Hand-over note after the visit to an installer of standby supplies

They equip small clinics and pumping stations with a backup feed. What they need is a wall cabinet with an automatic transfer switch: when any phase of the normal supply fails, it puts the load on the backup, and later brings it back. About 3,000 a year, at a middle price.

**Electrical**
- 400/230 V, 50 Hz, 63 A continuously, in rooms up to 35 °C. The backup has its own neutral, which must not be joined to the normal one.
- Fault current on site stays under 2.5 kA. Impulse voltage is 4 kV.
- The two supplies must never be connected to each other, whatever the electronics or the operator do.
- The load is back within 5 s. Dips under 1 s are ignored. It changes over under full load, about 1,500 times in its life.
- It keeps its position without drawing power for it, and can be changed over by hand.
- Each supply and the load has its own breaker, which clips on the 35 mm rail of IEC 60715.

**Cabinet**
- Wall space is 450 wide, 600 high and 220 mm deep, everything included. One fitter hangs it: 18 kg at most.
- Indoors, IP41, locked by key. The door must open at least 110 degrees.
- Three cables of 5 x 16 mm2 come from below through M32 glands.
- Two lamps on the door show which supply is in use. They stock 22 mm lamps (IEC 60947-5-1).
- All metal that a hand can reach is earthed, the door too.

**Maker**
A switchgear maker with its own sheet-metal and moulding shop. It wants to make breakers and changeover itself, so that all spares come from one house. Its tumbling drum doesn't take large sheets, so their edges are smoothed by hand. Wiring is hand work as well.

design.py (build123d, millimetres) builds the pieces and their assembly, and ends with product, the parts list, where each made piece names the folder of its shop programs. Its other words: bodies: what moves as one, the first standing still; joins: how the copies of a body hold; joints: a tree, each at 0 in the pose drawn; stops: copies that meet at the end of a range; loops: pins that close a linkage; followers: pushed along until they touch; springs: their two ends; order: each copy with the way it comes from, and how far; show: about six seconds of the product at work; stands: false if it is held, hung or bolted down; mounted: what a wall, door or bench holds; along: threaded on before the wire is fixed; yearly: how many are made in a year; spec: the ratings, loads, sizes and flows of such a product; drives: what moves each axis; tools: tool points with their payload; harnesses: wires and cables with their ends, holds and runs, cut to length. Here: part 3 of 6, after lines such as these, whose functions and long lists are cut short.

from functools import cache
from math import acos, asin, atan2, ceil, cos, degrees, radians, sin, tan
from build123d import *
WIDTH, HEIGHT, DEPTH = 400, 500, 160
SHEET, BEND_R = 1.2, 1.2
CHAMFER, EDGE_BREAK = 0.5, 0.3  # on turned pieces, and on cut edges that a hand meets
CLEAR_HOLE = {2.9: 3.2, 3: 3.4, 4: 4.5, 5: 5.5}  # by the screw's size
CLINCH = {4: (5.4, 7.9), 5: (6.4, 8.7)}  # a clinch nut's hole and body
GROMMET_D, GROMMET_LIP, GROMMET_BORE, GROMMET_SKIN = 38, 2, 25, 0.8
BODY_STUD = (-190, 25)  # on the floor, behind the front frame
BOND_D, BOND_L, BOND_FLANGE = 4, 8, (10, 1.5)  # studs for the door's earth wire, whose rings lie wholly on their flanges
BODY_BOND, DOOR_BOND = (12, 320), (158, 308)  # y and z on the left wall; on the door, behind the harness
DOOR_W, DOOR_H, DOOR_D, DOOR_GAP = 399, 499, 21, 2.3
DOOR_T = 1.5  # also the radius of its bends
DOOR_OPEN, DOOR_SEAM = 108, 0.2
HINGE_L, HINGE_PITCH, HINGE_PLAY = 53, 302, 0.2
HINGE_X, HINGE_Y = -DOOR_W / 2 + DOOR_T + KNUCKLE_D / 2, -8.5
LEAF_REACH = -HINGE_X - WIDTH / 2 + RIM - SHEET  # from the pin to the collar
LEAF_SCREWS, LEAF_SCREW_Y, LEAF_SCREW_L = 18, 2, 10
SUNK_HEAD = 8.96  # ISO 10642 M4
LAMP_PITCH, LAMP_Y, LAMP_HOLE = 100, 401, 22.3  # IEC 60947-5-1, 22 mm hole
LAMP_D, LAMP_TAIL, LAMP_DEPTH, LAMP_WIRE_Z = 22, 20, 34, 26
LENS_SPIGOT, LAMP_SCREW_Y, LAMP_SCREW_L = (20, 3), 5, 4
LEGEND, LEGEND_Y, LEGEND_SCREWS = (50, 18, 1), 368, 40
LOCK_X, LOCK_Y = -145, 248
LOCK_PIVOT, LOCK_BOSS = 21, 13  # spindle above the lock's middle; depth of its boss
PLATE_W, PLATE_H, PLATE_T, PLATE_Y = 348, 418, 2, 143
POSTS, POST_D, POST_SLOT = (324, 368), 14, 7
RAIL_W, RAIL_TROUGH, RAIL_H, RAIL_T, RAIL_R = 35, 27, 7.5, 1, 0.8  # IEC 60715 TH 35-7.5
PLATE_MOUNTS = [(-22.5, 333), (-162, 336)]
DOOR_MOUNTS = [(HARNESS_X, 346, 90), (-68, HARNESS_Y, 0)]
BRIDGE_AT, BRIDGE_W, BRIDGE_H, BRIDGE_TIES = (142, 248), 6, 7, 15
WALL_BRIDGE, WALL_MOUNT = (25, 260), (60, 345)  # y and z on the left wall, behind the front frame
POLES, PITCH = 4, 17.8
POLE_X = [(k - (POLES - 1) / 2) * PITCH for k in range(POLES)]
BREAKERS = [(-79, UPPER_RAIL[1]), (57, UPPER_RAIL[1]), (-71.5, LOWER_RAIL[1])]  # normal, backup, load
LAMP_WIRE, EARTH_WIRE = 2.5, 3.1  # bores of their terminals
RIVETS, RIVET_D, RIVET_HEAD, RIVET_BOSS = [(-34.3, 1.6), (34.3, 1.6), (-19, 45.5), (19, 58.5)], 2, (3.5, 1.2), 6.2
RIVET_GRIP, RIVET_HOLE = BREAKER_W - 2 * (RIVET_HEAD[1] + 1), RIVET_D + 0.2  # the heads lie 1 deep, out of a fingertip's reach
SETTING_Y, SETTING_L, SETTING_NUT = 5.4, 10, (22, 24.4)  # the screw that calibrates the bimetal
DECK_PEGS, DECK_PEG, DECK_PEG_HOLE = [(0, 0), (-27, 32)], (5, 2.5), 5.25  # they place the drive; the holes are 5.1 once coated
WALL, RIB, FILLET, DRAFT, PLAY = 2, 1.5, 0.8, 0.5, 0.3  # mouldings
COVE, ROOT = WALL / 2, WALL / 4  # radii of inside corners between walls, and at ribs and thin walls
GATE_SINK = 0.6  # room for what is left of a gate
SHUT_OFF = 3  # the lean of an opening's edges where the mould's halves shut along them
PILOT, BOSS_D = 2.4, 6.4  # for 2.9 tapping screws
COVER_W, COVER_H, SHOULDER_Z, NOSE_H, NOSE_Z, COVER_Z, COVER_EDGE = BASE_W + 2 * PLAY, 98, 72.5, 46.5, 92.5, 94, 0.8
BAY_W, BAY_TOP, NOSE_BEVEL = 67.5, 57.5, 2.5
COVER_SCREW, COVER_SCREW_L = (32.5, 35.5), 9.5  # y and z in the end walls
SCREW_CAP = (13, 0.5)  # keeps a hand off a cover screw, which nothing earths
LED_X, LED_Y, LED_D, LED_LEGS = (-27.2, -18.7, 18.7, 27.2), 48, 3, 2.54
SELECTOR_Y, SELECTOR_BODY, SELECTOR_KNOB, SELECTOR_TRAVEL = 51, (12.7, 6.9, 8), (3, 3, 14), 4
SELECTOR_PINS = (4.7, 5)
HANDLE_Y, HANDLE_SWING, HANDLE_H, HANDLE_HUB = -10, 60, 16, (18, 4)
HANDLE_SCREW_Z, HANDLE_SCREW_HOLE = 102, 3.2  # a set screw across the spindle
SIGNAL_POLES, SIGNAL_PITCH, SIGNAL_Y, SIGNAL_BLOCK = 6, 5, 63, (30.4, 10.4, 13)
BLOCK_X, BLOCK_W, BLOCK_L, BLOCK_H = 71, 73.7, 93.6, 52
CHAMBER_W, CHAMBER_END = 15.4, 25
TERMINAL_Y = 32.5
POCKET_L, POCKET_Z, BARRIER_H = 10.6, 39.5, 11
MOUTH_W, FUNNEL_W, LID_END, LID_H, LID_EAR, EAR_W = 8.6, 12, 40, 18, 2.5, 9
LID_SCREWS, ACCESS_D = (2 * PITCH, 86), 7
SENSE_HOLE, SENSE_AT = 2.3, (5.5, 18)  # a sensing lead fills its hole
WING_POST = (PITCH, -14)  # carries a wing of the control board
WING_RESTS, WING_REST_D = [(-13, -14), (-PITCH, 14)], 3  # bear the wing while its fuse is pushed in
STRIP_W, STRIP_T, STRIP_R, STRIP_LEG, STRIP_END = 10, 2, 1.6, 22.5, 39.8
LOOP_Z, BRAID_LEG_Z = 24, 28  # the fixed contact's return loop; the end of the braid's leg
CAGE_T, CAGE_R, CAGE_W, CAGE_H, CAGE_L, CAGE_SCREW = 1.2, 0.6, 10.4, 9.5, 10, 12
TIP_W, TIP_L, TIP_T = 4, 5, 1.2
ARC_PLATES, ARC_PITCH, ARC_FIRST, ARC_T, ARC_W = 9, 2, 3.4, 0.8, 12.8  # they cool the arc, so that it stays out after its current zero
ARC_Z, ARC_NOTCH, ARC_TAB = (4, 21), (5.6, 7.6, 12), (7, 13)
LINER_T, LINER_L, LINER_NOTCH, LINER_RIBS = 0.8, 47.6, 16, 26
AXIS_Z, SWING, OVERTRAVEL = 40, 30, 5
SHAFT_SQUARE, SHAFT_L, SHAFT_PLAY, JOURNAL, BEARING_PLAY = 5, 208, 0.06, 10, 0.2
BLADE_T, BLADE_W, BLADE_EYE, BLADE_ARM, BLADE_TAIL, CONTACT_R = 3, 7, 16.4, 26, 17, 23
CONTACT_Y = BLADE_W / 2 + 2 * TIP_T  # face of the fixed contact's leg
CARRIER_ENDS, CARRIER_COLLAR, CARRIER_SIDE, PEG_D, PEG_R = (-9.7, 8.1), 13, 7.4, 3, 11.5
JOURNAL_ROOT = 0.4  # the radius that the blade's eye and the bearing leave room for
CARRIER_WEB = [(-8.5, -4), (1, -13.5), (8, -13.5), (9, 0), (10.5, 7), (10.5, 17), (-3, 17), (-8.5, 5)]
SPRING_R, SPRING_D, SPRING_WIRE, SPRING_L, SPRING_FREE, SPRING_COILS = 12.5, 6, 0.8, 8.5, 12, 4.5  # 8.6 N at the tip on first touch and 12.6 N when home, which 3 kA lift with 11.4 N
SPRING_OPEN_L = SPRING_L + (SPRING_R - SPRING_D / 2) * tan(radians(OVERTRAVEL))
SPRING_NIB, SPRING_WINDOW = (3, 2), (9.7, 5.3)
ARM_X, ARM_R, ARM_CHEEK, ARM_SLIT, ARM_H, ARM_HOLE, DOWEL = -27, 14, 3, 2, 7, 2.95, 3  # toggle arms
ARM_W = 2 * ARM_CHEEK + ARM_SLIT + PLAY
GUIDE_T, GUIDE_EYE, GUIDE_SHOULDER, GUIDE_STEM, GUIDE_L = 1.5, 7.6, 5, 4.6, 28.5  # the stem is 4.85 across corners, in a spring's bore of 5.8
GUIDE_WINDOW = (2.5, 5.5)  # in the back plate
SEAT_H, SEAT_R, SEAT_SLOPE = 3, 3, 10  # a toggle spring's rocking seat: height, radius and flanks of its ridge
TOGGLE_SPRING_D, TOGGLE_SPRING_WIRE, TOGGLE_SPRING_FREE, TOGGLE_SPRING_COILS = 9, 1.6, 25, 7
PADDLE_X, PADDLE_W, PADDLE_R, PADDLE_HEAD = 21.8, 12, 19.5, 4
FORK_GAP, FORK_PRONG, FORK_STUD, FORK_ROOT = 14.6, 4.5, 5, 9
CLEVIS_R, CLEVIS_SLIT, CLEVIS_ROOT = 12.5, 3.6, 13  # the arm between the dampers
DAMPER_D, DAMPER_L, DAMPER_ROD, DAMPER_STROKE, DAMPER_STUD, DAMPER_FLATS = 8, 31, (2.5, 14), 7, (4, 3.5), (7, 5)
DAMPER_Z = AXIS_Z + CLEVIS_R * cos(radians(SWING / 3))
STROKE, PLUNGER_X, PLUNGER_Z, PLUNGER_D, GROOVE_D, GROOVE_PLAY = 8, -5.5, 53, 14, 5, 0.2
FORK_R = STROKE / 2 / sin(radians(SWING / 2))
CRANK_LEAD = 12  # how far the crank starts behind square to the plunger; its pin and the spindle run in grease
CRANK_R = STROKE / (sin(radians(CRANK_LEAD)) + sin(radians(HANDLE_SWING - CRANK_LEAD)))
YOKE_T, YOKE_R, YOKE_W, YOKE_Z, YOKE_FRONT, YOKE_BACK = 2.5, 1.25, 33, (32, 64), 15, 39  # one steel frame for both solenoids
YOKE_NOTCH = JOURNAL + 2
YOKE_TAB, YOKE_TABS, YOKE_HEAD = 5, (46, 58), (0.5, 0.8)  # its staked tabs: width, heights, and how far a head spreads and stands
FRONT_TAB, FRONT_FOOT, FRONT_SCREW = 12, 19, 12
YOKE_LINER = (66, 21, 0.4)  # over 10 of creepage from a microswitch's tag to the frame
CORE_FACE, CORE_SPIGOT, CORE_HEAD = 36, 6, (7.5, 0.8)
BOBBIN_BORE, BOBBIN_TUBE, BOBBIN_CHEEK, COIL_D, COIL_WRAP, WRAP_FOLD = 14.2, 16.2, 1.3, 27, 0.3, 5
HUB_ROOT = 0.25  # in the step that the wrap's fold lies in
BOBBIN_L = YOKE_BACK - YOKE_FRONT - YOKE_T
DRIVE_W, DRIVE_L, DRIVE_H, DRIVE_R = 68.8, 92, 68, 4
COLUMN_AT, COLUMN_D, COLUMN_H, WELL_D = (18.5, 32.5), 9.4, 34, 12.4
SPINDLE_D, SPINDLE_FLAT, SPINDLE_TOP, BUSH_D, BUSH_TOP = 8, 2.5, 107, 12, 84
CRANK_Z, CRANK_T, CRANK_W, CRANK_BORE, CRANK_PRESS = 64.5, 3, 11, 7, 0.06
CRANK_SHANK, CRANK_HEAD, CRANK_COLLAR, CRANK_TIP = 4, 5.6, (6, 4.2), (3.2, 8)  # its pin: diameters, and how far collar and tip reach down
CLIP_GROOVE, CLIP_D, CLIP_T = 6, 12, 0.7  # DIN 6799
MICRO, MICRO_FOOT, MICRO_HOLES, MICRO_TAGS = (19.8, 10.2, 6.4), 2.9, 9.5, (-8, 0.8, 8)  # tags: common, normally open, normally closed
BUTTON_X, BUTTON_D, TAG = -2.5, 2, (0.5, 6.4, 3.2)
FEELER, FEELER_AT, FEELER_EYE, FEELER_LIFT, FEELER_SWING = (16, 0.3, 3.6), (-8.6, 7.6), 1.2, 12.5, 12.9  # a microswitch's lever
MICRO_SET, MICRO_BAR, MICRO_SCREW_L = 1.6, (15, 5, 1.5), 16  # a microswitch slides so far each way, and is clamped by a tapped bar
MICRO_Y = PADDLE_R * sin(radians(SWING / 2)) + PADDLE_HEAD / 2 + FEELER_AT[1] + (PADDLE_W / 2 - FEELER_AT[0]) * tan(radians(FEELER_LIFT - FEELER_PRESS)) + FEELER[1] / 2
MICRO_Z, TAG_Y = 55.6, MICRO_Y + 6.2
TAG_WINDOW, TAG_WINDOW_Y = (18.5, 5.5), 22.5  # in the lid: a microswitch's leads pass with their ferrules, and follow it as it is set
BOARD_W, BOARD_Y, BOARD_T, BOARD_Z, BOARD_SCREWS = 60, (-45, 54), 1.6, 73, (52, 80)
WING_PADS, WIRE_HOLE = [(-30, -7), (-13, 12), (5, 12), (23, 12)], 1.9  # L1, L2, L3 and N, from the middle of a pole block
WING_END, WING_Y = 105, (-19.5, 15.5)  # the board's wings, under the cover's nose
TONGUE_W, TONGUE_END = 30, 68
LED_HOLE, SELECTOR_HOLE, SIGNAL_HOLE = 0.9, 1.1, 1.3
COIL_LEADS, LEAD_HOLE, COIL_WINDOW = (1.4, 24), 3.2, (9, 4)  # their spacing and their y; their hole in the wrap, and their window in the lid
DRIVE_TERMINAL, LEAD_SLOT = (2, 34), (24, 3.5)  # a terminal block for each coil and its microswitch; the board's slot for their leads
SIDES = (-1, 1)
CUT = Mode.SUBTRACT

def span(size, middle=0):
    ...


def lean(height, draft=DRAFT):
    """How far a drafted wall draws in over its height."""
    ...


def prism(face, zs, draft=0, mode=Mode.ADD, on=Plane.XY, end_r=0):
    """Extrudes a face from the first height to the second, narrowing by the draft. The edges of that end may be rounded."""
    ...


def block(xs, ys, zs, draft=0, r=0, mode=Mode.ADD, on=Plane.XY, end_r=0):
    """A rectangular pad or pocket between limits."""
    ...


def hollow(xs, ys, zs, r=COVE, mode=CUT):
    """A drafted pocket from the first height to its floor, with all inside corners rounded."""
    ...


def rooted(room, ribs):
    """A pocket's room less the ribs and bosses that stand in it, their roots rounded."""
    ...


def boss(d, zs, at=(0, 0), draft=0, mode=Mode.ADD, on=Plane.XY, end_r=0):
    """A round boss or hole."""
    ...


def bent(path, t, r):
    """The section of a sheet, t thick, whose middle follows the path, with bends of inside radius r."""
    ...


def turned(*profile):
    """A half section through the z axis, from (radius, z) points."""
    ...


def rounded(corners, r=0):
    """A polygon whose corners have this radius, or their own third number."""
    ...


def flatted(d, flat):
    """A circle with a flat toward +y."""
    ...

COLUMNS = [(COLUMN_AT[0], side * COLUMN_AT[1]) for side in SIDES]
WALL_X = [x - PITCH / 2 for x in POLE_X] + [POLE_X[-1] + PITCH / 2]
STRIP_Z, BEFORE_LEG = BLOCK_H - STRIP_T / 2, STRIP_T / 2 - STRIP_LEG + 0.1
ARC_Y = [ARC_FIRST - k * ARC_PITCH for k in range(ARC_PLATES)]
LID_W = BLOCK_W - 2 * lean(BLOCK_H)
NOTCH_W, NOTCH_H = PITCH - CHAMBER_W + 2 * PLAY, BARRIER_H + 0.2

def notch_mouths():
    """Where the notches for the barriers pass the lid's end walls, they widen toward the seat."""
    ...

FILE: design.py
def make_pole_lid():
    """Shuts the arc chambers toward the board; both lids lie the same way round. Its seat lies on z = 0."""
    roof, board = LID_H - WALL, BOARD_Z - BLOCK_H
    with BuildPart() as lid:
        block(span(LID_W), span(2 * LID_END), (0, LID_H), DRAFT, WALL)
        with GridLocations(LID_SCREWS[0], 0, 2, 1):
            block(span(EAR_W), span(LID_SCREWS[1] + BOSS_D), (0, LID_EAR), DRAFT, WALL)
        with GridLocations(*LID_SCREWS, 2, 2):
            Hole(CLEAR_HOLE[2.9] / 2)
        with GridLocations(PITCH, 0, POLES, 1):
            hollow(span(CHAMBER_W), span(2 * CHAMBER_END), (0, roof))
            for end in SIDES:
                hollow(span(CHAMBER_W), span(POCKET_L, end * TERMINAL_Y), (0, roof))
                boss(ACCESS_D, (roof, LID_H), (0, end * TERMINAL_Y), mode=CUT)
                for side in SIDES:  # ribs hold the arc liners down
                    block((side * (ARC_W / 2 - PLAY), side * (CHAMBER_W / 2 + 0.5)), span(RIB, end * LINER_RIBS / 2), (roof, 0), DRAFT)
        with Locations(*[(x, 0) for x in WALL_X[1:-1]]):  # notches for the housing's barriers
            for end in SIDES:
                block(span(NOTCH_W), (end * (CHAMBER_END - PLAY), end * LID_END), (0, NOTCH_H), DRAFT, mode=CUT)
        add(notch_mouths(), mode=CUT)
        with Locations(*[(x, 0) for x in WALL_X]):  # tongues that close the bearings
            block(span(RIB), span(JOURNAL + BEARING_PLAY), (0, AXIS_Z + 3 - BLOCK_H), DRAFT)
        boss(JOURNAL + BEARING_PLAY, span(BLOCK_W), (0, AXIS_Z - BLOCK_H), mode=CUT, on=Plane.YZ)
        with GridLocations(PITCH, 0, POLES, 1):
            boss(SENSE_HOLE, (roof, LID_H), SENSE_AT, mode=CUT)
        for to in (board, roof - 5.5):  # a post for the board
            boss(BOSS_D, (roof, to), WING_POST, 2 * DRAFT)
        boss(PILOT, (board, roof - 3.8), WING_POST, DRAFT, CUT)
        for at in WING_RESTS:
            boss(WING_REST_D, (roof, board), at, 2 * DRAFT)
    return lid.part


def make_fixed_contact():
    """Terminal tongue, return loop, and the leg that carries the tip and runs the arc down to the plates."""
    leg = CONTACT_Y + STRIP_T / 2
    path = [(STRIP_END, STRIP_Z), (STRIP_LEG, STRIP_Z), (STRIP_LEG, LOOP_Z), (leg, LOOP_Z), (leg, WALL)]
    with BuildPart() as contact:
        extrude(Plane.YZ * bent(path, STRIP_T, STRIP_R), STRIP_W / 2, both=True)
    return contact.part


def make_braid_terminal():
    path = [(-STRIP_END, STRIP_Z), (-STRIP_LEG, STRIP_Z), (-STRIP_LEG, BRAID_LEG_Z)]
    with BuildPart() as terminal:
        extrude(Plane.YZ * bent(path, STRIP_T, STRIP_R), STRIP_W / 2, both=True)
    return terminal.part


CAGE_TOP = CAGE_H + 2 * CAGE_T + 0.05


def make_terminal_cage():
    """A folded box whose ends lap under the screw, case hardened for the 2 kN that 2 N m give. Its floor lies on z = 0."""
    side, end = (CAGE_W + CAGE_T) / 2, CAGE_W / 2 - CAGE_R
    inner, outer, floor = CAGE_H + CAGE_T / 2, CAGE_TOP - CAGE_T / 2, -CAGE_T / 2
    path = [(end, inner), (-side, inner), (-side, floor), (side, floor), (side, outer), (-end, outer)]
    with BuildPart() as cage:
        extrude(Plane.XZ * bent(path, CAGE_T, CAGE_R), CAGE_L / 2, both=True)
        boss(5, (CAGE_H, CAGE_TOP), mode=CUT)  # M5
    return cage.part


def make_contact_tip():
    with BuildPart() as tip:
        block(span(TIP_W), span(TIP_L), (0, TIP_T), r=0.5)
    return tip.part


def make_arc_plate():
    """Drawn flat; y is its height off the deck."""
    root, mouth, depth = ARC_NOTCH
    with BuildPart() as plate:
        with BuildSketch() as outline:
            with Locations((0, sum(ARC_Z) / 2)):
                Rectangle(ARC_W, ARC_Z[1] - ARC_Z[0])
            Polygon((0, depth - 3), (root / 2, depth), (mouth / 2, ARC_Z[1]), (-mouth / 2, ARC_Z[1]), (-root / 2, depth), align=None, mode=CUT)
            fillet(outline.vertices(), ARC_T / 2)
            with Locations((0, sum(ARC_TAB) / 2)):
                RectangleRounded(ARC_W + 2 * LINER_T, ARC_TAB[1] - ARC_TAB[0], EDGE_BREAK)
        extrude(amount=ARC_T / 2, both=True)
    return plate.part


def make_arc_liner():
    """Lines a chamber's side and carries the arc plates. Drawn flat; y is its height off the deck."""
    with BuildPart() as liner:
        with BuildSketch():
            with Locations((0, BLOCK_H)):
                Rectangle(LINER_L, BLOCK_H - WALL - COVE, align=(Align.CENTER, Align.MAX))
                SlotCenterToCenter(2 * (BLOCK_H - AXIS_Z), LINER_NOTCH, rotation=90, mode=CUT)
            with Locations(*[(y, sum(ARC_TAB) / 2) for y in ARC_Y]):
                Rectangle(ARC_T - 0.04, ARC_TAB[1] - ARC_TAB[0] - 0.04, mode=CUT)
        extrude(amount=LINER_T / 2, both=True)
    return liner.part


# ---------------------------------------------------------------- rocker shaft; blade, carrier and spacer turn about z, drawn closed

def make_moving_contact():
    """Its tail is set back, so that an open blade's spring stays over 6 from the fixed contact."""
    half = BLADE_W / 2
    with BuildPart() as blade:
        with BuildSketch() as outline:
            add(rounded([(-half, 0, 0), (-half, -BLADE_ARM), (half, -BLADE_ARM, 0.5), (half, 0, 0)], BLADE_T / 2))
            add(rounded([(0, 0, 0), (0, BLADE_TAIL, 0.5), (-BLADE_W, BLADE_TAIL), (-BLADE_W, 0, 0)], BLADE_T / 2))
            Circle(BLADE_EYE / 2)
            fillet([v for v in outline.vertices() if 0.1 < abs(v.Y) < BLADE_EYE / 2 + 0.1], BLADE_T / 3)
            with Locations((0, SPRING_R)):  # nib inside the spring
                RectangleRounded(2 * SPRING_NIB[1], SPRING_NIB[0], 0.8)
            Circle(JOURNAL / 2 + 0.1, mode=CUT)
        extrude(amount=BLADE_T / 2, both=True)
    return blade.part


PEG_AT = Vector(BLADE_W / 2 + PEG_D / 2, -PEG_R).rotate(Axis.Z, OVERTRAVEL)
BLADE_SIDE = BLADE_T / 2 + 0.2


def make_carrier():
    """Sleeve on the square shaft, with a web, a window and a pocket for the spring and a peg that lifts the blade."""
    seat, face, back = SPRING_L, -BLADE_SIDE, -BLADE_SIDE - WALL
    square, on_shaft = SHAFT_SQUARE + SHAFT_PLAY, Plane.XY.rotated((0, 0, SWING / 2))
    with BuildPart() as carrier:
        with BuildSketch(Plane.XY.offset(face)) as web:
            Polygon(*CARRIER_WEB, align=None)
            fillet(web.vertices(), FILLET)
            with Locations((seat, SPRING_R)):
                Rectangle(*SPRING_WINDOW, align=(Align.MAX, Align.CENTER), mode=CUT)
        extrude(amount=-WALL)
        boss(CARRIER_COLLAR, (back, -CARRIER_SIDE), draft=2 * DRAFT)
        block((seat - RIB, seat + WALL / 2), span(SPRING_D + 2.4, SPRING_R), (face, BLADE_SIDE), DRAFT)
        block((seat - WALL, seat + 0.5), span(SPRING_D + 0.4, SPRING_R), (BLADE_SIDE, face), DRAFT, mode=CUT)
        block((seat, seat + WALL), span(SPRING_D + 0.6, SPRING_R), (face, SPRING_D / 2), DRAFT)
        boss(PEG_D, (face, BLADE_SIDE), (PEG_AT.X, PEG_AT.Y), DRAFT)
        for root, end in zip((back, face), CARRIER_ENDS):  # the bore bears in the web and widens toward both ends
            boss(JOURNAL, (root, end), draft=DRAFT)
            mouth = span(square + 2 * lean(abs(end - root)) + 0.02)
            block(mouth, mouth, (end, root), DRAFT, mode=CUT, on=on_shaft)
        block(span(square), span(square), (back, face), mode=CUT, on=on_shaft)
        for d, z, r in ((CARRIER_COLLAR, back, COVE), (JOURNAL, -CARRIER_SIDE, JOURNAL_ROOT), (JOURNAL, face, JOURNAL_ROOT)):
            fillet(carrier.edges().sort_by_distance((0, d / 2, z))[0], r)
    return carrier.part


def make_spacer():
    with BuildPart() as spacer:
        boss(CARRIER_COLLAR + 1, (0, CARRIER_SIDE - BLADE_SIDE), draft=2 * DRAFT)
        boss(JOURNAL + PLAY, (CARRIER_SIDE - BLADE_SIDE, 0), draft=DRAFT, mode=CUT)
    return spacer.part


def coil_spring(outer, wire, length):
    with BuildPart() as spring:
        with BuildSketch():
            Circle(outer / 2)
            Circle(outer / 2 - wire, mode=CUT)
        extrude(amount=length)
    return spring.part


def make_contact_spring():
    return coil_spring(SPRING_D, SPRING_WIRE, SPRING_L)


def make_open_contact_spring():
    """The same spring, as it sits behind an open blade."""
    return coil_spring(SPRING_D, SPRING_WIRE, SPRING_OPEN_L)


def make_shaft():
    with BuildPart() as shaft:
        Box(SHAFT_L, SHAFT_SQUARE, SHAFT_SQUARE)
    return shaft.part


def damper_clevis():
    """Two tapered cheeks that stand on the toggle arms; the dampers' rods enter between them."""
    with BuildPart() as clevis:
        for end in SIDES:
            block(span(ARM_W, ARM_X), (0, CLEVIS_R + ARM_H), (0, end * CLEVIS_ROOT), DRAFT, on=Plane.XZ)
        for end in SIDES:
            block(span(CLEVIS_SLIT + 2 * lean(CLEVIS_ROOT), ARM_X), (0, 2 * CLEVIS_R), (end * CLEVIS_ROOT, 0), DRAFT, mode=CUT, on=Plane.XZ)
        with BuildSketch(Plane.YZ.offset(ARM_X)):
            Polygon(*[(y, SHAFT_SQUARE / 2) for y in span(CLEVIS_ROOT)], *[(y, CLEVIS_R) for y in span(-ARM_H)], align=None)
            with Locations((0, CLEVIS_R)):
                Circle(ARM_H / 2)
        extrude(amount=ARM_W, both=True, mode=Mode.INTERSECT)
    return clevis.part


def rocker_moulding():
    """Moulded over the shaft, drawn at mid-stroke: fork for the plunger, paddle for the microswitches, two toggle arms, clevis for the dampers."""
    half = BLOCK_X - POLE_X[-1] - CARRIER_ENDS[1]
    with BuildPart() as rocker:
        for end in SIDES:
            block(span(ARM_W, ARM_X), span(ARM_H), (0, end * (ARM_R + ARM_H / 2)), DRAFT, on=Plane.XZ)
        tips = rocker.edges().filter_by(Axis.X).group_by(Axis.Y)
        fillet(tips[0] + tips[-1], 2.5)
        for end in SIDES:
            block(span(ARM_SLIT, ARM_X), span(2 * ARM_H), (end * (ARM_R + ARM_H), end * SHAFT_SQUARE / 2), DRAFT, mode=CUT, on=Plane.XZ)
        add(damper_clevis())
        boss(JOURNAL, span(2 * half), on=Plane.YZ)
        for side in SIDES:
            inner, outer = (PLUNGER_X + side * x for x in (FORK_GAP / 2, FORK_GAP / 2 + FORK_PRONG))
            prism(rounded([(-FORK_ROOT / 2, 0), (FORK_ROOT / 2, 0), (FORK_ROOT / 2, JOURNAL / 2), (FORK_STUD / 2, FORK_R), (-FORK_STUD / 2, FORK_R), (-FORK_ROOT / 2, JOURNAL / 2)]), (inner, outer), on=Plane.YZ)
            boss(FORK_STUD, (PLUNGER_X + side * (GROOVE_D / 2 + PLAY), outer), (0, FORK_R), on=Plane.YZ)
        block(span(PADDLE_W, PADDLE_X), span(PADDLE_HEAD - 1.5), (0, PADDLE_R))
        boss(PADDLE_HEAD, span(PADDLE_W, PADDLE_X), (0, PADDLE_R), on=Plane.YZ)
        Box(SHAFT_L, SHAFT_SQUARE, SHAFT_SQUARE, mode=CUT)
    return rocker.part


ARM_HOLES = [(-ARM_R, 0), (ARM_R, 0), (0, CLEVIS_R)]


def make_rocker():
    with BuildPart() as rocker:
        add(rocker_moulding())
        for at in ARM_HOLES:
            boss(ARM_HOLE, span(2 * ARM_W, ARM_X), at, mode=CUT, on=Plane.YZ)
    return rocker.part


def make_toggle_guide():
    """Its eye lies at the origin, its stem along x. The stem slides in the spring's seat and in the back plate."""
    eye, shoulder = GUIDE_EYE / 2, TOGGLE_SPRING_D / 2
    with BuildPart() as guide:
        with BuildSketch() as outline:
            Rectangle(GUIDE_L, GUIDE_STEM, align=(Align.MIN, Align.CENTER))
            fillet(outline.vertices().group_by(Axis.X)[-1], FILLET)
            add(rounded([(0, eye, 0), (0, -eye, 0), (GUIDE_SHOULDER, -shoulder), (GUIDE_SHOULDER, shoulder)], EDGE_BREAK))
            Circle(eye)
            Circle(DOWEL / 2 + 0.05, mode=CUT)
        extrude(amount=GUIDE_T / 2, both=True)
    return guide.part


def seat_ridge():
    """The side view of a spring seat, its ridge at the origin."""
    wide, peak = TOGGLE_SPRING_D / 2 + 1, SEAT_R / cos(radians(SEAT_SLOPE)) - SEAT_R
    eaves = peak - lean(wide, SEAT_SLOPE)
    return rounded([(-wide, -SEAT_H), (wide, -SEAT_H), (wide, eaves), (0, peak, SEAT_R), (-wide, eaves)])


def make_spring_seat():
    """Its ridge rocks on the back plate, so that its face stays square to the toggle spring."""
    with BuildPart() as seat:
        boss(TOGGLE_SPRING_D, (-SEAT_H, 1))
        prism(seat_ridge(), span(2 * TOGGLE_SPRING_D), mode=Mode.INTERSECT, on=Plane.YZ)
        block(span(GUIDE_T + PLAY), span(GUIDE_STEM + PLAY), (-SEAT_H, 1), r=EDGE_BREAK, mode=CUT)
    return seat.part


ARM_PIN = Vector(ARM_R, 0).rotate(Axis.Z, SWING / 2)
GUIDE_TILT = atan2(ARM_PIN.Y, YOKE_BACK - ARM_PIN.X)
GUIDE_REACH = (Vector(YOKE_BACK, 0) - ARM_PIN).length
TOGGLE_SPRING_L = GUIDE_REACH - GUIDE_SHOULDER - SEAT_H


def make_toggle_spring():
    return coil_spring(TOGGLE_SPRING_D, TOGGLE_SPRING_WIRE, TOGGLE_SPRING_L)


# ---------------------------------------------------------------- solenoid drive

PLUNGER_L = 2 * CORE_FACE - STROKE
PLUNGER_GROOVES = [(HANDLE_Y - CRANK_R * sin(radians(CRANK_LEAD)) + STROKE / 2, CRANK_TIP[0] + GROOVE_PLAY), (0, FORK_STUD + GROOVE_PLAY)]  # place and width


def make_plunger():
    """One armature for both coils, with grooves for the rocker's fork and the handle's crank."""
    with BuildPart() as plunger:
        Cylinder(PLUNGER_D / 2, PLUNGER_L)
        chamfer(plunger.edges().filter_by(GeomType.CIRCLE), CHAMFER)
        with BuildSketch(Plane.XZ):
            for z, wide in PLUNGER_GROOVES:
                with Locations((GROOVE_D / 2, z)):
                    Rectangle(PLUNGER_D, wide, align=(Align.MIN, Align.CENTER))
        revolve(axis=Axis.Z, mode=CUT)
    return plunger.part


def core_blank(proud):
    """As turned, its spigot standing so far out of the back plate. Its shoulder lies on z = 0."""
    with BuildPart() as core:
        boss(PLUNGER_D, (0, YOKE_BACK - CORE_FACE))
        chamfer(core.edges().sort_by(Axis.Z)[-1], CHAMFER)
        boss(CORE_SPIGOT, (0, -YOKE_T - proud))
    return core.part


def make_core():
    """Riveted into the back plate."""
    with BuildPart() as core:
        add(core_blank(0))
        boss(CORE_HEAD[0], (-YOKE_T, -YOKE_T - CORE_HEAD[1]))
    return core.part


def make_bobbin():
    """The plunger's bearing: its nose lines the front plate's hole, and the core centres its other end. Its cheeks are set back for the wrap's folds,
    and flats on them keep the gate's stub off the wrap."""
    bore, tube, rim, middle = BOBBIN_BORE / 2, BOBBIN_TUBE / 2, COIL_D / 2, BOBBIN_L / 2
    hub = rim - WRAP_FOLD
    cheek = [(hub, 0), (hub, COIL_WRAP, HUB_ROOT), (rim, COIL_WRAP + lean(WRAP_FOLD, 2 * DRAFT)), (rim, BOBBIN_CHEEK - lean(rim - tube, 2 * DRAFT)), (tube, BOBBIN_CHEEK, ROOT)]
    nose = [(bore + lean(middle + YOKE_T), -YOKE_T), (tube, -YOKE_T), (tube, 0)]
    with BuildPart() as bobbin:
        revolve(Plane.XZ * rounded([(bore, middle), *nose, *cheek, *[(r, BOBBIN_L - z, *root) for r, z, *root in cheek[::-1]], (bore + lean(middle), BOBBIN_L)]), Axis.Z)
        flat = [(rim - GATE_SINK - lean(rim, 2 * DRAFT), rim), (COIL_D, rim)]
        prism(rounded([(rim - GATE_SINK, 0), *[(x, -y) for x, y in flat], *flat[::-1]]), (0, BOBBIN_L), mode=CUT)
    return bobbin.part


def make_solenoid_coil():
    with BuildPart() as coil:
        with BuildSketch():
            Circle(COIL_D / 2)
            Circle(BOBBIN_TUBE / 2, mode=CUT)
        extrude(amount=BOBBIN_L - 2 * BOBBIN_CHEEK)
        fillet(coil.edges().filter_by(GeomType.CIRCLE).group_by(SortBy.RADIUS)[0], ROOT)
    return coil.part


def make_coil_wrap():
    """Five turns of polyester tape, whose fringed edges are folded down over both cheeks: 5.5 of creepage from winding to steel. Both leads come out through it."""
    with BuildPart() as wrap:
        boss(COIL_D + 2 * COIL_WRAP, (0, BOBBIN_L))
        Hole(COIL_D / 2 - WRAP_FOLD)
        boss(COIL_D, (COIL_WRAP, BOBBIN_L - COIL_WRAP), mode=CUT)
        fillet(wrap.edges().filter_by(GeomType.CIRCLE).group_by(SortBy.RADIUS)[0].sort_by(Axis.Z)[1:-1], HUB_ROOT)
        boss(LEAD_HOLE, (0, COIL_D), (0, COIL_LEADS[1] - YOKE_FRONT - YOKE_T), mode=CUT, on=Plane.XZ)
    return wrap.part


YOKE_LEGS = span(YOKE_W - YOKE_T, PLUNGER_X)


def yoke_blank(proud):
    """As stamped, its tabs standing so far out of the back plates. Drawn flat; y is its height off the deck."""
    with BuildPart() as yoke:
        with BuildSketch() as outline:
            with Locations((0, sum(YOKE_Z) / 2)):
                Rectangle(2 * YOKE_BACK, YOKE_Z[1] - YOKE_Z[0])
            with Locations((0, AXIS_Z)):  # it straddles the rocker
                Circle(YOKE_NOTCH / 2, mode=CUT)
                Rectangle(YOKE_NOTCH, AXIS_Z, align=(Align.CENTER, Align.MAX), mode=CUT)
            fillet(outline.vertices().group_by(Axis.Y)[0] + outline.vertices().filter_by_position(Axis.Y, PLUNGER_Z, DRIVE_H), YOKE_R)
            with Locations(*[(x, z) for x in span(2 * YOKE_BACK) for z in YOKE_TABS]):
                Rectangle(2 * (YOKE_T + proud), YOKE_TAB)
            with Locations((0, PLUNGER_Z)), GridLocations(2 * YOKE_FRONT + YOKE_T, 0, 2, 1):
                Rectangle(YOKE_T + 0.05, FRONT_TAB - 0.04, mode=CUT)
        extrude(amount=YOKE_T / 2, both=True)
    return yoke.part


def make_yoke():
    """A side of the frame. It returns the flux of both coils, and ties the back plates together against plunger, dampers and toggle springs."""
    (spread, high), face = YOKE_HEAD, YOKE_BACK + YOKE_T
    with BuildPart() as yoke:
        add(yoke_blank(0))
        for end in SIDES:
            for z in YOKE_TABS:
                block((end * face, end * (face + high)), span(YOKE_TAB + 2 * spread, z), span(YOKE_T + 2 * spread))
    return yoke.part


def make_yoke_liner():
    """Stuck on the right yoke, it stands between the frame and the microswitches up to the lid. Its top edge lies on y = 0."""
    long, high, thick = YOKE_LINER
    with BuildPart() as liner:
        block(span(long), (-high, 0), (0, thick), r=2)
    return liner.part


def make_front_plate():
    """Tabbed between the yokes. Its foot is screwed to a bare spot of the base, which earths the frame."""
    inside, mid = YOKE_W - 2 * YOKE_T, YOKE_T / 2
    with BuildPart() as plate:
        extrude(Plane.YZ * bent([(mid, YOKE_Z[1]), (mid, mid), (FRONT_FOOT, mid)], YOKE_T, YOKE_R), inside / 2, both=True)
        block(span(YOKE_W), (0, YOKE_T), span(FRONT_TAB, PLUNGER_Z))
        boss(BOBBIN_TUBE + 0.1, (-YOKE_T, 0), (0, PLUNGER_Z), mode=CUT, on=Plane.XZ)
        boss(CLINCH[4][0], (0, YOKE_T), (0, FRONT_SCREW), mode=CUT)
    return plate.part


def back_plate_blank():
    """Closes the frame and carries the core; its ear takes a toggle spring and a damper. Drawn flat; y is its height off the deck."""
    with BuildPart() as plate:
        block((ARM_X - TOGGLE_SPRING_D / 2, PLUNGER_X + YOKE_W / 2 + YOKE_T), YOKE_Z, span(YOKE_T), r=YOKE_R)
        with BuildSketch():
            with Locations(*[(x, z) for x in YOKE_LEGS for z in YOKE_TABS]):
                Rectangle(YOKE_T + 0.1, YOKE_TAB + 0.1)
            with Locations((PLUNGER_X, PLUNGER_Z)):
                Circle(CORE_SPIGOT / 2)
            with Locations((ARM_X, AXIS_Z)):
                RectangleRounded(*GUIDE_WINDOW, EDGE_BREAK)
        extrude(amount=YOKE_T, both=True, mode=CUT)
    return plate.part


def make_back_plate():
    with BuildPart() as plate:
        add(back_plate_blank())
        with Locations((ARM_X, DAMPER_Z)):
            Hole(DAMPER_STUD[0] / 2)  # M4
    return plate.part


ROD_MIDDLE = YOKE_BACK - DOWEL / 2  # from a damper's shoulder to the tip of its rod, at mid-stroke


def make_damper():
    """One brakes each way of the transfer: 15 ms pass between one supply parting and the other making, so that the arc
    is out, and the plunger lands softly. Its shoulder lies on z = 0."""
    (stud, long), (flats, wide), (rod, rod_l) = DAMPER_STUD, DAMPER_FLATS, DAMPER_ROD
    with BuildPart() as damper:
        boss(DAMPER_D, (0, DAMPER_L))
        boss(stud, (-long, 0))
        chamfer(damper.edges().sort_by(Axis.Z)[0], EDGE_BREAK)
        for side in SIDES:
            block(span(DAMPER_D), (side * flats / 2, side * DAMPER_D), (DAMPER_L - wide, DAMPER_L), mode=CUT)
        boss(rod + 0.05, (ROD_MIDDLE - DAMPER_STROKE / 2 - rod_l, DAMPER_L), mode=CUT)
    return damper.part


def make_damper_rod():
    """Its tip lies on z = 0."""
    with BuildPart() as rod:
        boss(DAMPER_ROD[0], (-DAMPER_ROD[1], 0))
    return rod.part


def drive_body():
    with BuildPart() as body:
        block(span(DRIVE_W), span(DRIVE_L), (DRIVE_H, 0), 2 * DRAFT, DRIVE_R)
    return body.part


def drive_ribs():
    """Ribs with a lead-in behind the back plates place the frame, and bear none of its forces. Each column is tied to the wall."""
    with BuildSketch() as column:
        Circle(COLUMN_D / 2)
        Rectangle(DRIVE_W / 2, WALL, align=(Align.MIN, Align.CENTER))
        fillet(column.edges().filter_by(Axis.X).vertices().group_by(Axis.X)[0], COVE)
    with BuildPart() as ribs:
        for x in span(YOKE_W / 2, PLUNGER_X):
            block(span(WALL, x), (YOKE_BACK + YOKE_T + 0.1 - lean(YOKE_Z[0]), DRIVE_L / 2), (0, AXIS_Z), DRAFT)
        chamfer(ribs.edges().group_by(Axis.Z)[-1].group_by(Axis.Y)[0], YOKE_T)
        mirror(about=Plane.XZ)
        with Locations(*COLUMNS):
            prism(column.face(), (0, COLUMN_H), DRAFT)
    return ribs.part


def shaft_way():
    """The shaft drops through both side walls."""
    sill = AXIS_Z - JOURNAL / 2 - 0.5
    with BuildPart() as way:
        block(span(2 * DRIVE_W), span(JOURNAL + 1 + 2 * lean(DRIVE_H - sill, SHUT_OFF)), (DRIVE_H, sill), SHUT_OFF, end_r=COVE)
    return way.part


def make_drive_housing():
    with BuildPart() as room:
        block(span(DRIVE_W - 2 * WALL), span(DRIVE_L - 2 * WALL), (DRIVE_H, WALL), 2 * DRAFT, DRIVE_R - RIB, end_r=COVE)
    with BuildPart() as housing:
        add(drive_body())
        add(rooted(room.part, drive_ribs()), mode=CUT)
        for at in DECK_PEGS:
            boss(DECK_PEG[0], (0, -DECK_PEG[1]), at, 2 * DRAFT)
        for end in SIDES:  # the frame's feet pass through the floor
            block(span(YOKE_W - 2 * YOKE_T + PLAY, PLUNGER_X), span(FRONT_FOOT + 1, end * (YOKE_FRONT + FRONT_FOOT / 2)), (WALL, 0), DRAFT, CHAMFER, CUT)
        for at in COLUMNS:
            boss(5, (0, COLUMN_H / 2), at, DRAFT, CUT)
            boss(5, (COLUMN_H, COLUMN_H / 2), at, DRAFT, CUT)
        add(shaft_way(), mode=CUT)
    return housing.part


# Normal, backup: the one lies on its other side, so that both have their common tag toward +x
MICROS = [Location((PADDLE_X, -MICRO_Y, MICRO_Z + MICRO[2]), (0, 180, 0)), Location((PADDLE_X, MICRO_Y, MICRO_Z), (0, 0, 180))]
MICRO_SCREWS = [(PADDLE_X + sx * MICRO_HOLES / 2, sy * MICRO_Y) for sy in SIDES for sx in SIDES]

def make_drive_lid():
    """Carries spindle, microswitches and board. Its seat lies on z = 0.
    It is fitted with the microswitches slid back in their slots, clear of the paddle; each is then set from above, with the rocker on its side."""
    board, rim = BOARD_Z - DRIVE_H, DRIVE_L / 2 - WALL - 0.1
    with BuildPart() as lid:
        block(span(DRIVE_W), span(DRIVE_L), (0, WALL), r=DRIVE_R)
        block(span(BOARD_W), (0, BOARD_Y[1]), (0, WALL))
        block(span(TONGUE_W), (0, BAY_TOP), (0, WALL), DRAFT)
        block(span(TONGUE_W), (BAY_TOP - WALL, TONGUE_END), (0, board), DRAFT)  # tray round the signal terminal's pins
        block(span(TONGUE_W - 2.4), (BAY_TOP, TONGUE_END - 1.2), (board, WALL), DRAFT, mode=CUT)
        for end in (CRANK_Z + CRANK_T + 0.1, BUSH_TOP):  # the spindle's bush bears closest at the crank
            boss(BUSH_D, (0, end - DRIVE_H), (0, HANDLE_Y), DRAFT)
        boss(SPINDLE_D + 0.15, (-WALL, BUSH_TOP - DRIVE_H), (0, HANDLE_Y), mode=CUT)
        boss(SPINDLE_D + 0.4, (BUSH_TOP - DRIVE_H, 2 * WALL), (0, HANDLE_Y), DRAFT, CUT)
        with GridLocations(*BOARD_SCREWS, 2, 2):
            boss(BOSS_D, (WALL, board), draft=2 * DRAFT)
            boss(BOSS_D, (0, -3.5), draft=2 * DRAFT)
            boss(PILOT, (-3.5, board), mode=CUT)
        for at in COLUMNS:
            boss(WELL_D, (0, COLUMN_H - DRIVE_H), at, DRAFT)
            boss(WELL_D - 3.4, (WALL, COLUMN_H + WALL - DRIVE_H), at, DRAFT, CUT)
            boss(CLEAR_HOLE[4], (COLUMN_H - DRIVE_H, 0), at, mode=CUT)
        with Locations(*MICRO_SCREWS):
            block(span(5.2), span(5.2 + 2 * MICRO_SET), (0, MICRO_Z + MICRO[2] - DRIVE_H), 2 * DRAFT, 2)
            block(span(2.2), span(2.2 + 2 * MICRO_SET), (MICRO_Z - DRIVE_H, WALL), r=1, mode=CUT)
        for end in SIDES:
            block(span(PLUNGER_D), (end * (rim - RIB), end * rim), (0, -WALL), 2 * DRAFT)  # spigot in the housing
            for side in SIDES:  # a fork over the left yoke
                block(span(WALL, YOKE_LEGS[0] + side * (YOKE_T + WALL) / 2), span(5, end * (YOKE_FRONT + 8)), (0, YOKE_Z[1] - WALL - DRIVE_H), 2 * DRAFT)
            block(span(COIL_WINDOW[0], PLUNGER_X), span(COIL_WINDOW[1], end * COIL_LEADS[1]), (WALL, 0), DRAFT, RIB, CUT)
            block(span(TAG_WINDOW[0], PADDLE_X), span(TAG_WINDOW[1], end * TAG_WINDOW_Y), (WALL, 0), DRAFT, RIB, CUT)
    return lid.part


SPINDLE_L = SPINDLE_TOP - CRANK_Z
CLIP_Z = BUSH_TOP + 0.1
SPINDLE_GROOVE = (CLIP_Z - CRANK_Z, CLIP_Z - CRANK_Z + CLIP_T + 0.05)
SPINDLE_FLATS = [(0, CRANK_T), (COVER_Z - CRANK_Z, SPINDLE_L)]


def make_spindle():
    """A flatted seat for the crank under a shoulder, a groove for the clip above the bush, and a flatted end for the handle, tapped across."""
    low, high = SPINDLE_GROOVE
    with BuildPart() as spindle:
        boss(SPINDLE_D, (CRANK_T, SPINDLE_L))
        boss(CRANK_BORE + CRANK_PRESS, (0, CRANK_T))
        rims = spindle.edges().filter_by(GeomType.CIRCLE).sort_by(Axis.Z)
        chamfer([rims[0], rims[-1]], EDGE_BREAK)
        revolve(turned((CLIP_GROOVE / 2, low), (SPINDLE_D, low), (SPINDLE_D, high), (CLIP_GROOVE / 2, high)), Axis.Z, mode=CUT)
        for zs in SPINDLE_FLATS:
            block(span(SPINDLE_D), (SPINDLE_FLAT, SPINDLE_D), zs, mode=CUT)
        boss(3, span(2 * SPINDLE_D), (0, HANDLE_SCREW_Z - CRANK_Z), mode=CUT, on=Plane.YZ)  # M3
    return spindle.part


def make_crank():
    """Its pin lies toward -x."""
    with BuildPart() as crank:
        with BuildSketch():
            with Locations((-CRANK_R / 2, 0)):
                SlotCenterToCenter(CRANK_R, CRANK_W)
        extrude(amount=CRANK_T)
        with Locations((-CRANK_R, 0, CRANK_T)):
            CounterSinkHole(CRANK_SHANK / 2, CRANK_HEAD / 2, CRANK_T, 90)
        prism(flatted(CRANK_BORE, SPINDLE_FLAT), (0, CRANK_T), mode=CUT, on=Plane.XY.rotated((0, 0, HANDLE_SWING / 2 - CRANK_LEAD)))
    return crank.part


def crank_pin_blank(proud):
    """As turned, its shank standing so far out of the crank. Its shoulder lies on z = 0."""
    with BuildPart() as pin:
        for d, reach in (CRANK_COLLAR, CRANK_TIP):
            boss(d, (-reach, 0))
        chamfer(pin.edges().sort_by(Axis.Z)[0], EDGE_BREAK)
        boss(CRANK_SHANK, (0, CRANK_T + proud))
    return pin.part


def make_crank_pin():
    """A shoulder rivet of bright drawn 304, which sets without splitting. 60 N on the handle press it against the stopped plunger with 370 N."""
    sunk = (CRANK_HEAD - CRANK_SHANK) / 2
    with BuildPart() as pin:
        add(crank_pin_blank(0))
        revolve(turned((0, CRANK_T - sunk), (CRANK_SHANK / 2, CRANK_T - sunk), (CRANK_HEAD / 2, CRANK_T), (0, CRANK_T)), Axis.Z)
    return pin.part


def make_microswitch():
    top = MICRO[1] - MICRO_FOOT
    with BuildPart() as case:
        block(span(MICRO[0]), (-MICRO_FOOT, top), (0, MICRO[2]), r=0.5)
        with GridLocations(MICRO_HOLES, 0, 2, 1):
            Hole(2.35 / 2)
        block(span(BUTTON_D + 0.9, BUTTON_X), (top - 2.8, top), span(BUTTON_D + 0.1, MICRO[2] / 2), mode=CUT)
        boss(FEELER_EYE + 0.1, span(FEELER[2] + 0.2, MICRO[2] / 2), FEELER_AT, mode=CUT)
    return case.part


def make_microswitch_bar():
    with BuildPart() as bar:
        block(span(MICRO_BAR[0]), span(MICRO_BAR[1]), (0, MICRO_BAR[2]), r=1)
        with GridLocations(MICRO_HOLES, 0, 2, 1):
            Hole(2 / 2)  # M2
    return bar.part


def make_microswitch_tags():
    with BuildPart() as tags:
        for x in MICRO_TAGS:
            block(span(TAG[0], x), (-MICRO_FOOT - TAG[1], -MICRO_FOOT), span(TAG[2], MICRO[2] / 2))
    return tags.part


def make_microswitch_lever():
    """At rest."""
    (long, thick, wide), middle = FEELER, MICRO[2] / 2
    under = FEELER_AT[1] + (BUTTON_X - FEELER_AT[0]) * tan(radians(FEELER_LIFT)) - 0.1
    with BuildPart() as lever:
        boss(FEELER_EYE, span(wide, middle), FEELER_AT)
        block((0, long), span(thick), span(wide, middle), on=Plane(Pos(FEELER_AT) * Rot(0, 0, FEELER_LIFT)))
        boss(BUTTON_D, (1 + MICRO_FOOT - MICRO[1], -under), (BUTTON_X, middle), on=Plane.XZ)
    return lever.part


# ---------------------------------------------------------------- control board and the parts on it that show

BOARD_HOLES = [(x, y) for x in span(BOARD_SCREWS[0]) for y in span(BOARD_SCREWS[1])] + [(side * BLOCK_X + WING_POST[0], WING_POST[1]) for side in SIDES]


def make_control_board():
    with BuildPart() as board:
        with BuildSketch() as outline:
            with Locations((0, BOARD_Y[0])):
                Rectangle(BOARD_W, BOARD_Y[1] - BOARD_Y[0], align=(Align.CENTER, Align.MIN))
            Rectangle(TONGUE_W, TONGUE_END, align=(Align.CENTER, Align.MIN))
            with Locations((0, WING_Y[0])):
                Rectangle(2 * WING_END, WING_Y[1] - WING_Y[0], align=(Align.CENTER, Align.MIN))
            fillet(outline.vertices(), 1)
            with Locations(*BOARD_HOLES):
                Circle(CLEAR_HOLE[2.9] / 2, mode=CUT)
            with Locations((DRIVE_TERMINAL[0], 0)), GridLocations(0, 2 * COIL_LEADS[1], 1, 2):
                SlotOverall(*LEAD_SLOT, mode=CUT)
            with Locations((0, HANDLE_Y)):
                Circle(BUSH_D / 2 + 0.5, mode=CUT)
            with Locations(*[(x, LED_Y) for x in LED_X]), GridLocations(0, LED_LEGS, 1, 2):
                Circle(LED_HOLE / 2, mode=CUT)
            with Locations((0, SELECTOR_Y)), GridLocations(*SELECTOR_PINS, 3, 2):
                Circle(SELECTOR_HOLE / 2, mode=CUT)
            with Locations((0, SIGNAL_Y)), GridLocations(SIGNAL_PITCH, 0, SIGNAL_POLES, 1):
                Circle(SIGNAL_HOLE / 2, mode=CUT)
            with GridLocations(2 * BLOCK_X, 0, 2, 1), Locations(*WING_PADS):
                Circle(WIRE_HOLE / 2, mode=CUT)
        extrude(amount=BOARD_T)
    return board.part


def make_led():
    """On its spacer; the board's face lies on z = 0."""
    top = COVER_Z - BOARD_Z - BOARD_T
    with BuildPart() as led:
        boss(LED_D, (0, top))
        fillet(led.edges().sort_by(Axis.Z)[-1], 1.3)
        boss(LED_D + 1, (0, top - 4))
        with GridLocations(0, LED_LEGS, 1, 2):
            boss(0.6, (-3, 0))
    return led.part


def make_selector():
    long, wide, high = SELECTOR_BODY
    with BuildPart() as selector:
        block(span(long), span(wide), (0, high))
        block(span(SELECTOR_KNOB[0] + SELECTOR_TRAVEL), span(SELECTOR_KNOB[1] + 0.1), (high - 3, high), mode=CUT)
        with GridLocations(*SELECTOR_PINS, 3, 2):
            boss(0.8, (-3, 0))
    return selector.part


def make_selector_knob():
    with BuildPart() as knob:
        block(span(SELECTOR_KNOB[0]), span(SELECTOR_KNOB[1]), (SELECTOR_BODY[2] - 3, SELECTOR_BODY[2] + SELECTOR_KNOB[2]))
    return knob.part


SIGNAL_WIRE_Z = 4


def make_signal_terminal():
    long, wide, high = SIGNAL_BLOCK
    with BuildPart() as terminal:
        block(span(long), span(wide), (0, high))
        chamfer(terminal.edges().filter_by(Axis.X).group_by(Axis.Z)[-1], 2)
        with GridLocations(SIGNAL_PITCH, 0, SIGNAL_POLES, 1):
            boss(3.8, (0, high), mode=CUT)
            block(span(3), (0, wide), span(3, SIGNAL_WIRE_Z), mode=CUT)
            block(span(2.5), (-wide, 1.2 - wide / 2), (high / 2, high), mode=CUT)
    return terminal.part


def make_signal_clamp():
    """Screw, clamp and solder pin of one pole."""
    top = SIGNAL_BLOCK[2] - 1
    with BuildPart() as clamp:
        boss(3.8, (0, top))
        boss(1, (-3.5, 0))
        block(span(4), span(0.6), (top - 0.8, top), mode=CUT)
        boss(LAMP_WIRE, (1, -2), (0, SIGNAL_WIRE_Z), mode=CUT, on=Plane.XZ)
    return clamp.part


# ---------------------------------------------------------------- standard parts

PAN_HEADS = {2: (4, 1.6), 2.9: (5.5, 2.4), 3: (5.6, 2.4), 4: (8, 3.1), 5: (9.5, 3.7)}  # ISO 7045, ISO 7049
FLANGE_NUTS = {4: (7, 4.6, 10, 0.8), 6: (10, 6, 14.2, 1.1)}  # DIN 6923: flats, height, flange and its edge
THREAD_PITCH = {2: 0.4, 3: 0.5, 4: 0.7, 5: 0.8, 6: 1, LENS_SPIGOT[0]: 1, LAMP_D: 1.5}


def make_pan_screw(d, length):
    across, high = PAN_HEADS[d]
    with BuildPart() as screw:
        boss(across, (0, high))
        fillet(screw.edges().sort_by(Axis.Z)[-1], 0.55 * high)
        boss(d, (-length, 0))
        chamfer(screw.edges().sort_by(Axis.Z)[0], 0.12 * d)
        with BuildSketch(Plane.XY.offset(high)):
            Rectangle(0.55 * across, 0.2 * d)
            Rectangle(0.2 * d, 0.55 * across)
        extrude(amount=-0.6 * high, mode=CUT)
    return screw.part


def make_cover_screw():
    """ISO 7050 ST2.9."""
    with BuildPart() as screw:
        revolve(turned((0, 0), (0, -COVER_SCREW_L), (1, -COVER_SCREW_L), (1.45, 0.7 - COVER_SCREW_L), (1.45, -1.35), (2.75, -0.05), (2.75, 0)), Axis.Z)
        with BuildSketch():
            Rectangle(3, 0.6)
            Rectangle(0.6, 3)
        extrude(amount=-1, mode=CUT)
    return screw.part


def make_screw_cap():
    """Self-adhesive. It is drawn hollow over the screw's head, where its glue gives way."""
    with BuildPart() as cap:
        boss(SCREW_CAP[0], (0, SCREW_CAP[1]))
        boss(6, (0, 0.1), mode=CUT)
    return cap.part


def make_hinge_screw():
    """ISO 10642 M4."""
    with BuildPart() as screw:
        revolve(turned((0, 0), (0, -LEAF_SCREW_L), (1.6, -LEAF_SCREW_L), (2, 0.4 - LEAF_SCREW_L), (2, 2 - SUNK_HEAD / 2), (SUNK_HEAD / 2, 0)), Axis.Z)
        with BuildSketch():
            RegularPolygon(2.5 / 2, 6, major_radius=False)
        extrude(amount=-1.5, mode=CUT)
    return screw.part


def make_cam_screw():
    """ISO 4017 M5 x 10."""
    with BuildPart() as screw:
        add(make_nut(5, 8, 3.5))
        boss(5, (-10, 3.5))
        chamfer(screw.edges().sort_by(Axis.Z)[0], 0.6)
    return screw.part


def make_nut(d, flats, high):
    with BuildPart() as nut:
        with BuildSketch():
            RegularPolygon(flats / 2, 6, major_radius=False)
            Circle(d / 2, mode=CUT)
        extrude(amount=high)
        revolve(turned((flats / 2, high), (flats, high), (flats, high - flats / 2 * tan(radians(30)))), Axis.Z, mode=CUT)
    return nut.part


def make_flange_nut(d):
    flats, high, flange, edge = FLANGE_NUTS[d]
    with BuildPart() as nut:
        add(make_nut(d, flats, high))
        revolve(turned((d / 2, 0), (flange / 2, 0), (flange / 2, edge), (flats / 2, high / 3), (d / 2, high / 3)), Axis.Z)
    return nut.part


def make_post_screw():
    """Hexagon flange screw M6 x 12 with a cross recess."""
    with BuildPart() as screw:
        add(make_nut(6, 10, 5))
        revolve(turned((0, 5), (0, -12), (2.4, -12), (3, -11.4), (3, 0), (6.8, 0), (6.8, 1), (4.5, 1.9), (4.5, 5)), Axis.Z)
        with BuildSketch(Plane.XY.offset(5)):
            Rectangle(6, 1.2)
            Rectangle(1.2, 6)
        extrude(amount=-3, mode=CUT)
    return screw.part


def make_clinch_nut(d):
    shank, body = CLINCH[d]
    with BuildPart() as nut:
        boss(body, (0, 2))
        boss(shank, (-0.9, 0))
        Hole(d / 2)
    return nut.part


def make_washer(bore, outside, thick):
    with BuildPart() as washer:
        boss(outside, (0, thick))
        Hole(bore / 2)
    return washer.part


def make_dowel(d, length):
    with BuildPart() as dowel:
        boss(d, (0, length))
        chamfer(dowel.edges().filter_by(GeomType.CIRCLE), d / 10)
    return dowel.part


def make_set_screw():
    """ISO 4026 M3."""
    with BuildPart() as screw:
        boss(3, (-SETTING_L, 0))
        chamfer(screw.edges().sort_by(Axis.Z)[0], 0.35)
        with BuildSketch():
            RegularPolygon(1.5 / 2, 6, major_radius=False)
        extrude(amount=-2, mode=CUT)
    return screw.part


def make_rivet():
    across, high = RIVET_HEAD
    with BuildPart() as rivet:
        boss(across, (0, high))
        boss(across, (-RIVET_GRIP, -RIVET_GRIP - high))
        rims = rivet.edges().filter_by(GeomType.CIRCLE).sort_by(Axis.Z)
        fillet([rims[0], rims[-1]], high - 0.1)
        boss(RIVET_D, (-RIVET_GRIP, 0))
    return rivet.part


def make_clip():
    with BuildPart() as clip:
        with BuildSketch():
            Circle(CLIP_D / 2)
            Circle(CLIP_GROOVE / 2, mode=CUT)
            Rectangle(CLIP_D, 0.84 * CLIP_GROOVE, align=(Align.MIN, Align.CENTER), mode=CUT)
        extrude(amount=CLIP_T)
    return clip.part


# ---------------------------------------------------------------- places

ALONG_X, ALONG_Y, FLIP = Plane.YZ.location, Rot(-90, 0, 0), Rot(180, 0, 0)
BODY = Pos(0, 0, GROMMET_LIP)
PANEL = BODY * Location((0, PLATE_Y, 0), (90, 0, 0))
SHUT_DOOR = BODY * Plane((0, DOOR_T - DOOR_GAP - DOOR_D, 0), x_dir=(-1, 0, 0), z_dir=(0, 1, 0)).location
DOOR = Pos(HINGE_X, HINGE_Y) * Rot(0, 0, -DOOR_OPEN) * Pos(-HINGE_X, -HINGE_Y) * SHUT_DOOR
HINGES = [BODY * Pos(HINGE_X, HINGE_Y, (HEIGHT + side * HINGE_PITCH) / 2) for side in SIDES]
LEAF_HOLES = [hinge * Pos(LEAF_REACH, LEAF_SCREW_Y, side * LEAF_SCREWS / 2) * Rot(0, 90, 0) for hinge in HINGES for side in SIDES]
POST_PLACES = [PANEL * Pos(sx * POSTS[0] / 2, (HEIGHT + sy * POSTS[1]) / 2) for sx in SIDES for sy in SIDES]
EARTH = BODY * Pos(*BODY_STUD, SHEET)
BONDS = [BODY * Pos(SHEET - WIDTH / 2, *BODY_BOND) * Rot(0, 90, 0), DOOR * Pos(DOOR_BOND) * Rot(0, 0, -90)]
RINGS = [bond * Pos(0, 0, BOND_FLANGE[1]) for bond in BONDS]
LOCK = DOOR * Pos(LOCK_X, LOCK_Y)
LOCK_AXIS = LOCK * Pos(0, LOCK_PIVOT)
LAMPS = [DOOR * Pos(side * LAMP_PITCH / 2, LAMP_Y) for side in (1, -1)]  # normal, backup
FORKS = [lamp * Rot(0, 0, turn) * Pos(0, LAMP_TAIL / 2, LAMP_WIRE_Z) for lamp in LAMPS for turn in (0, 180)]
LEGENDS = [lamp * Pos(0, LEGEND_Y - LAMP_Y) for lamp in LAMPS]
LEGEND_HOLES = [legend * Pos(side * LEGEND_SCREWS / 2, 0) for legend in LEGENDS for side in SIDES]
LEFT_WALL = BODY * Pos(SHEET - WIDTH / 2, 0) * ALONG_X
MOUNTS = [PANEL * Pos(*at) for at in PLATE_MOUNTS] + [DOOR * Pos(x, y) * Rot(0, 0, turn) for x, y, turn in DOOR_MOUNTS] + [LEFT_WALL * Pos(WALL_MOUNT)]
BRIDGES = [sheet * Pos(at) * Rot(0, 0, 90) for sheet, at in ((DOOR, BRIDGE_AT), (LEFT_WALL, WALL_BRIDGE))]

BREAKER_PLACES = [PANEL * Pos(x, y, RAIL_H) for x, y in BREAKERS]
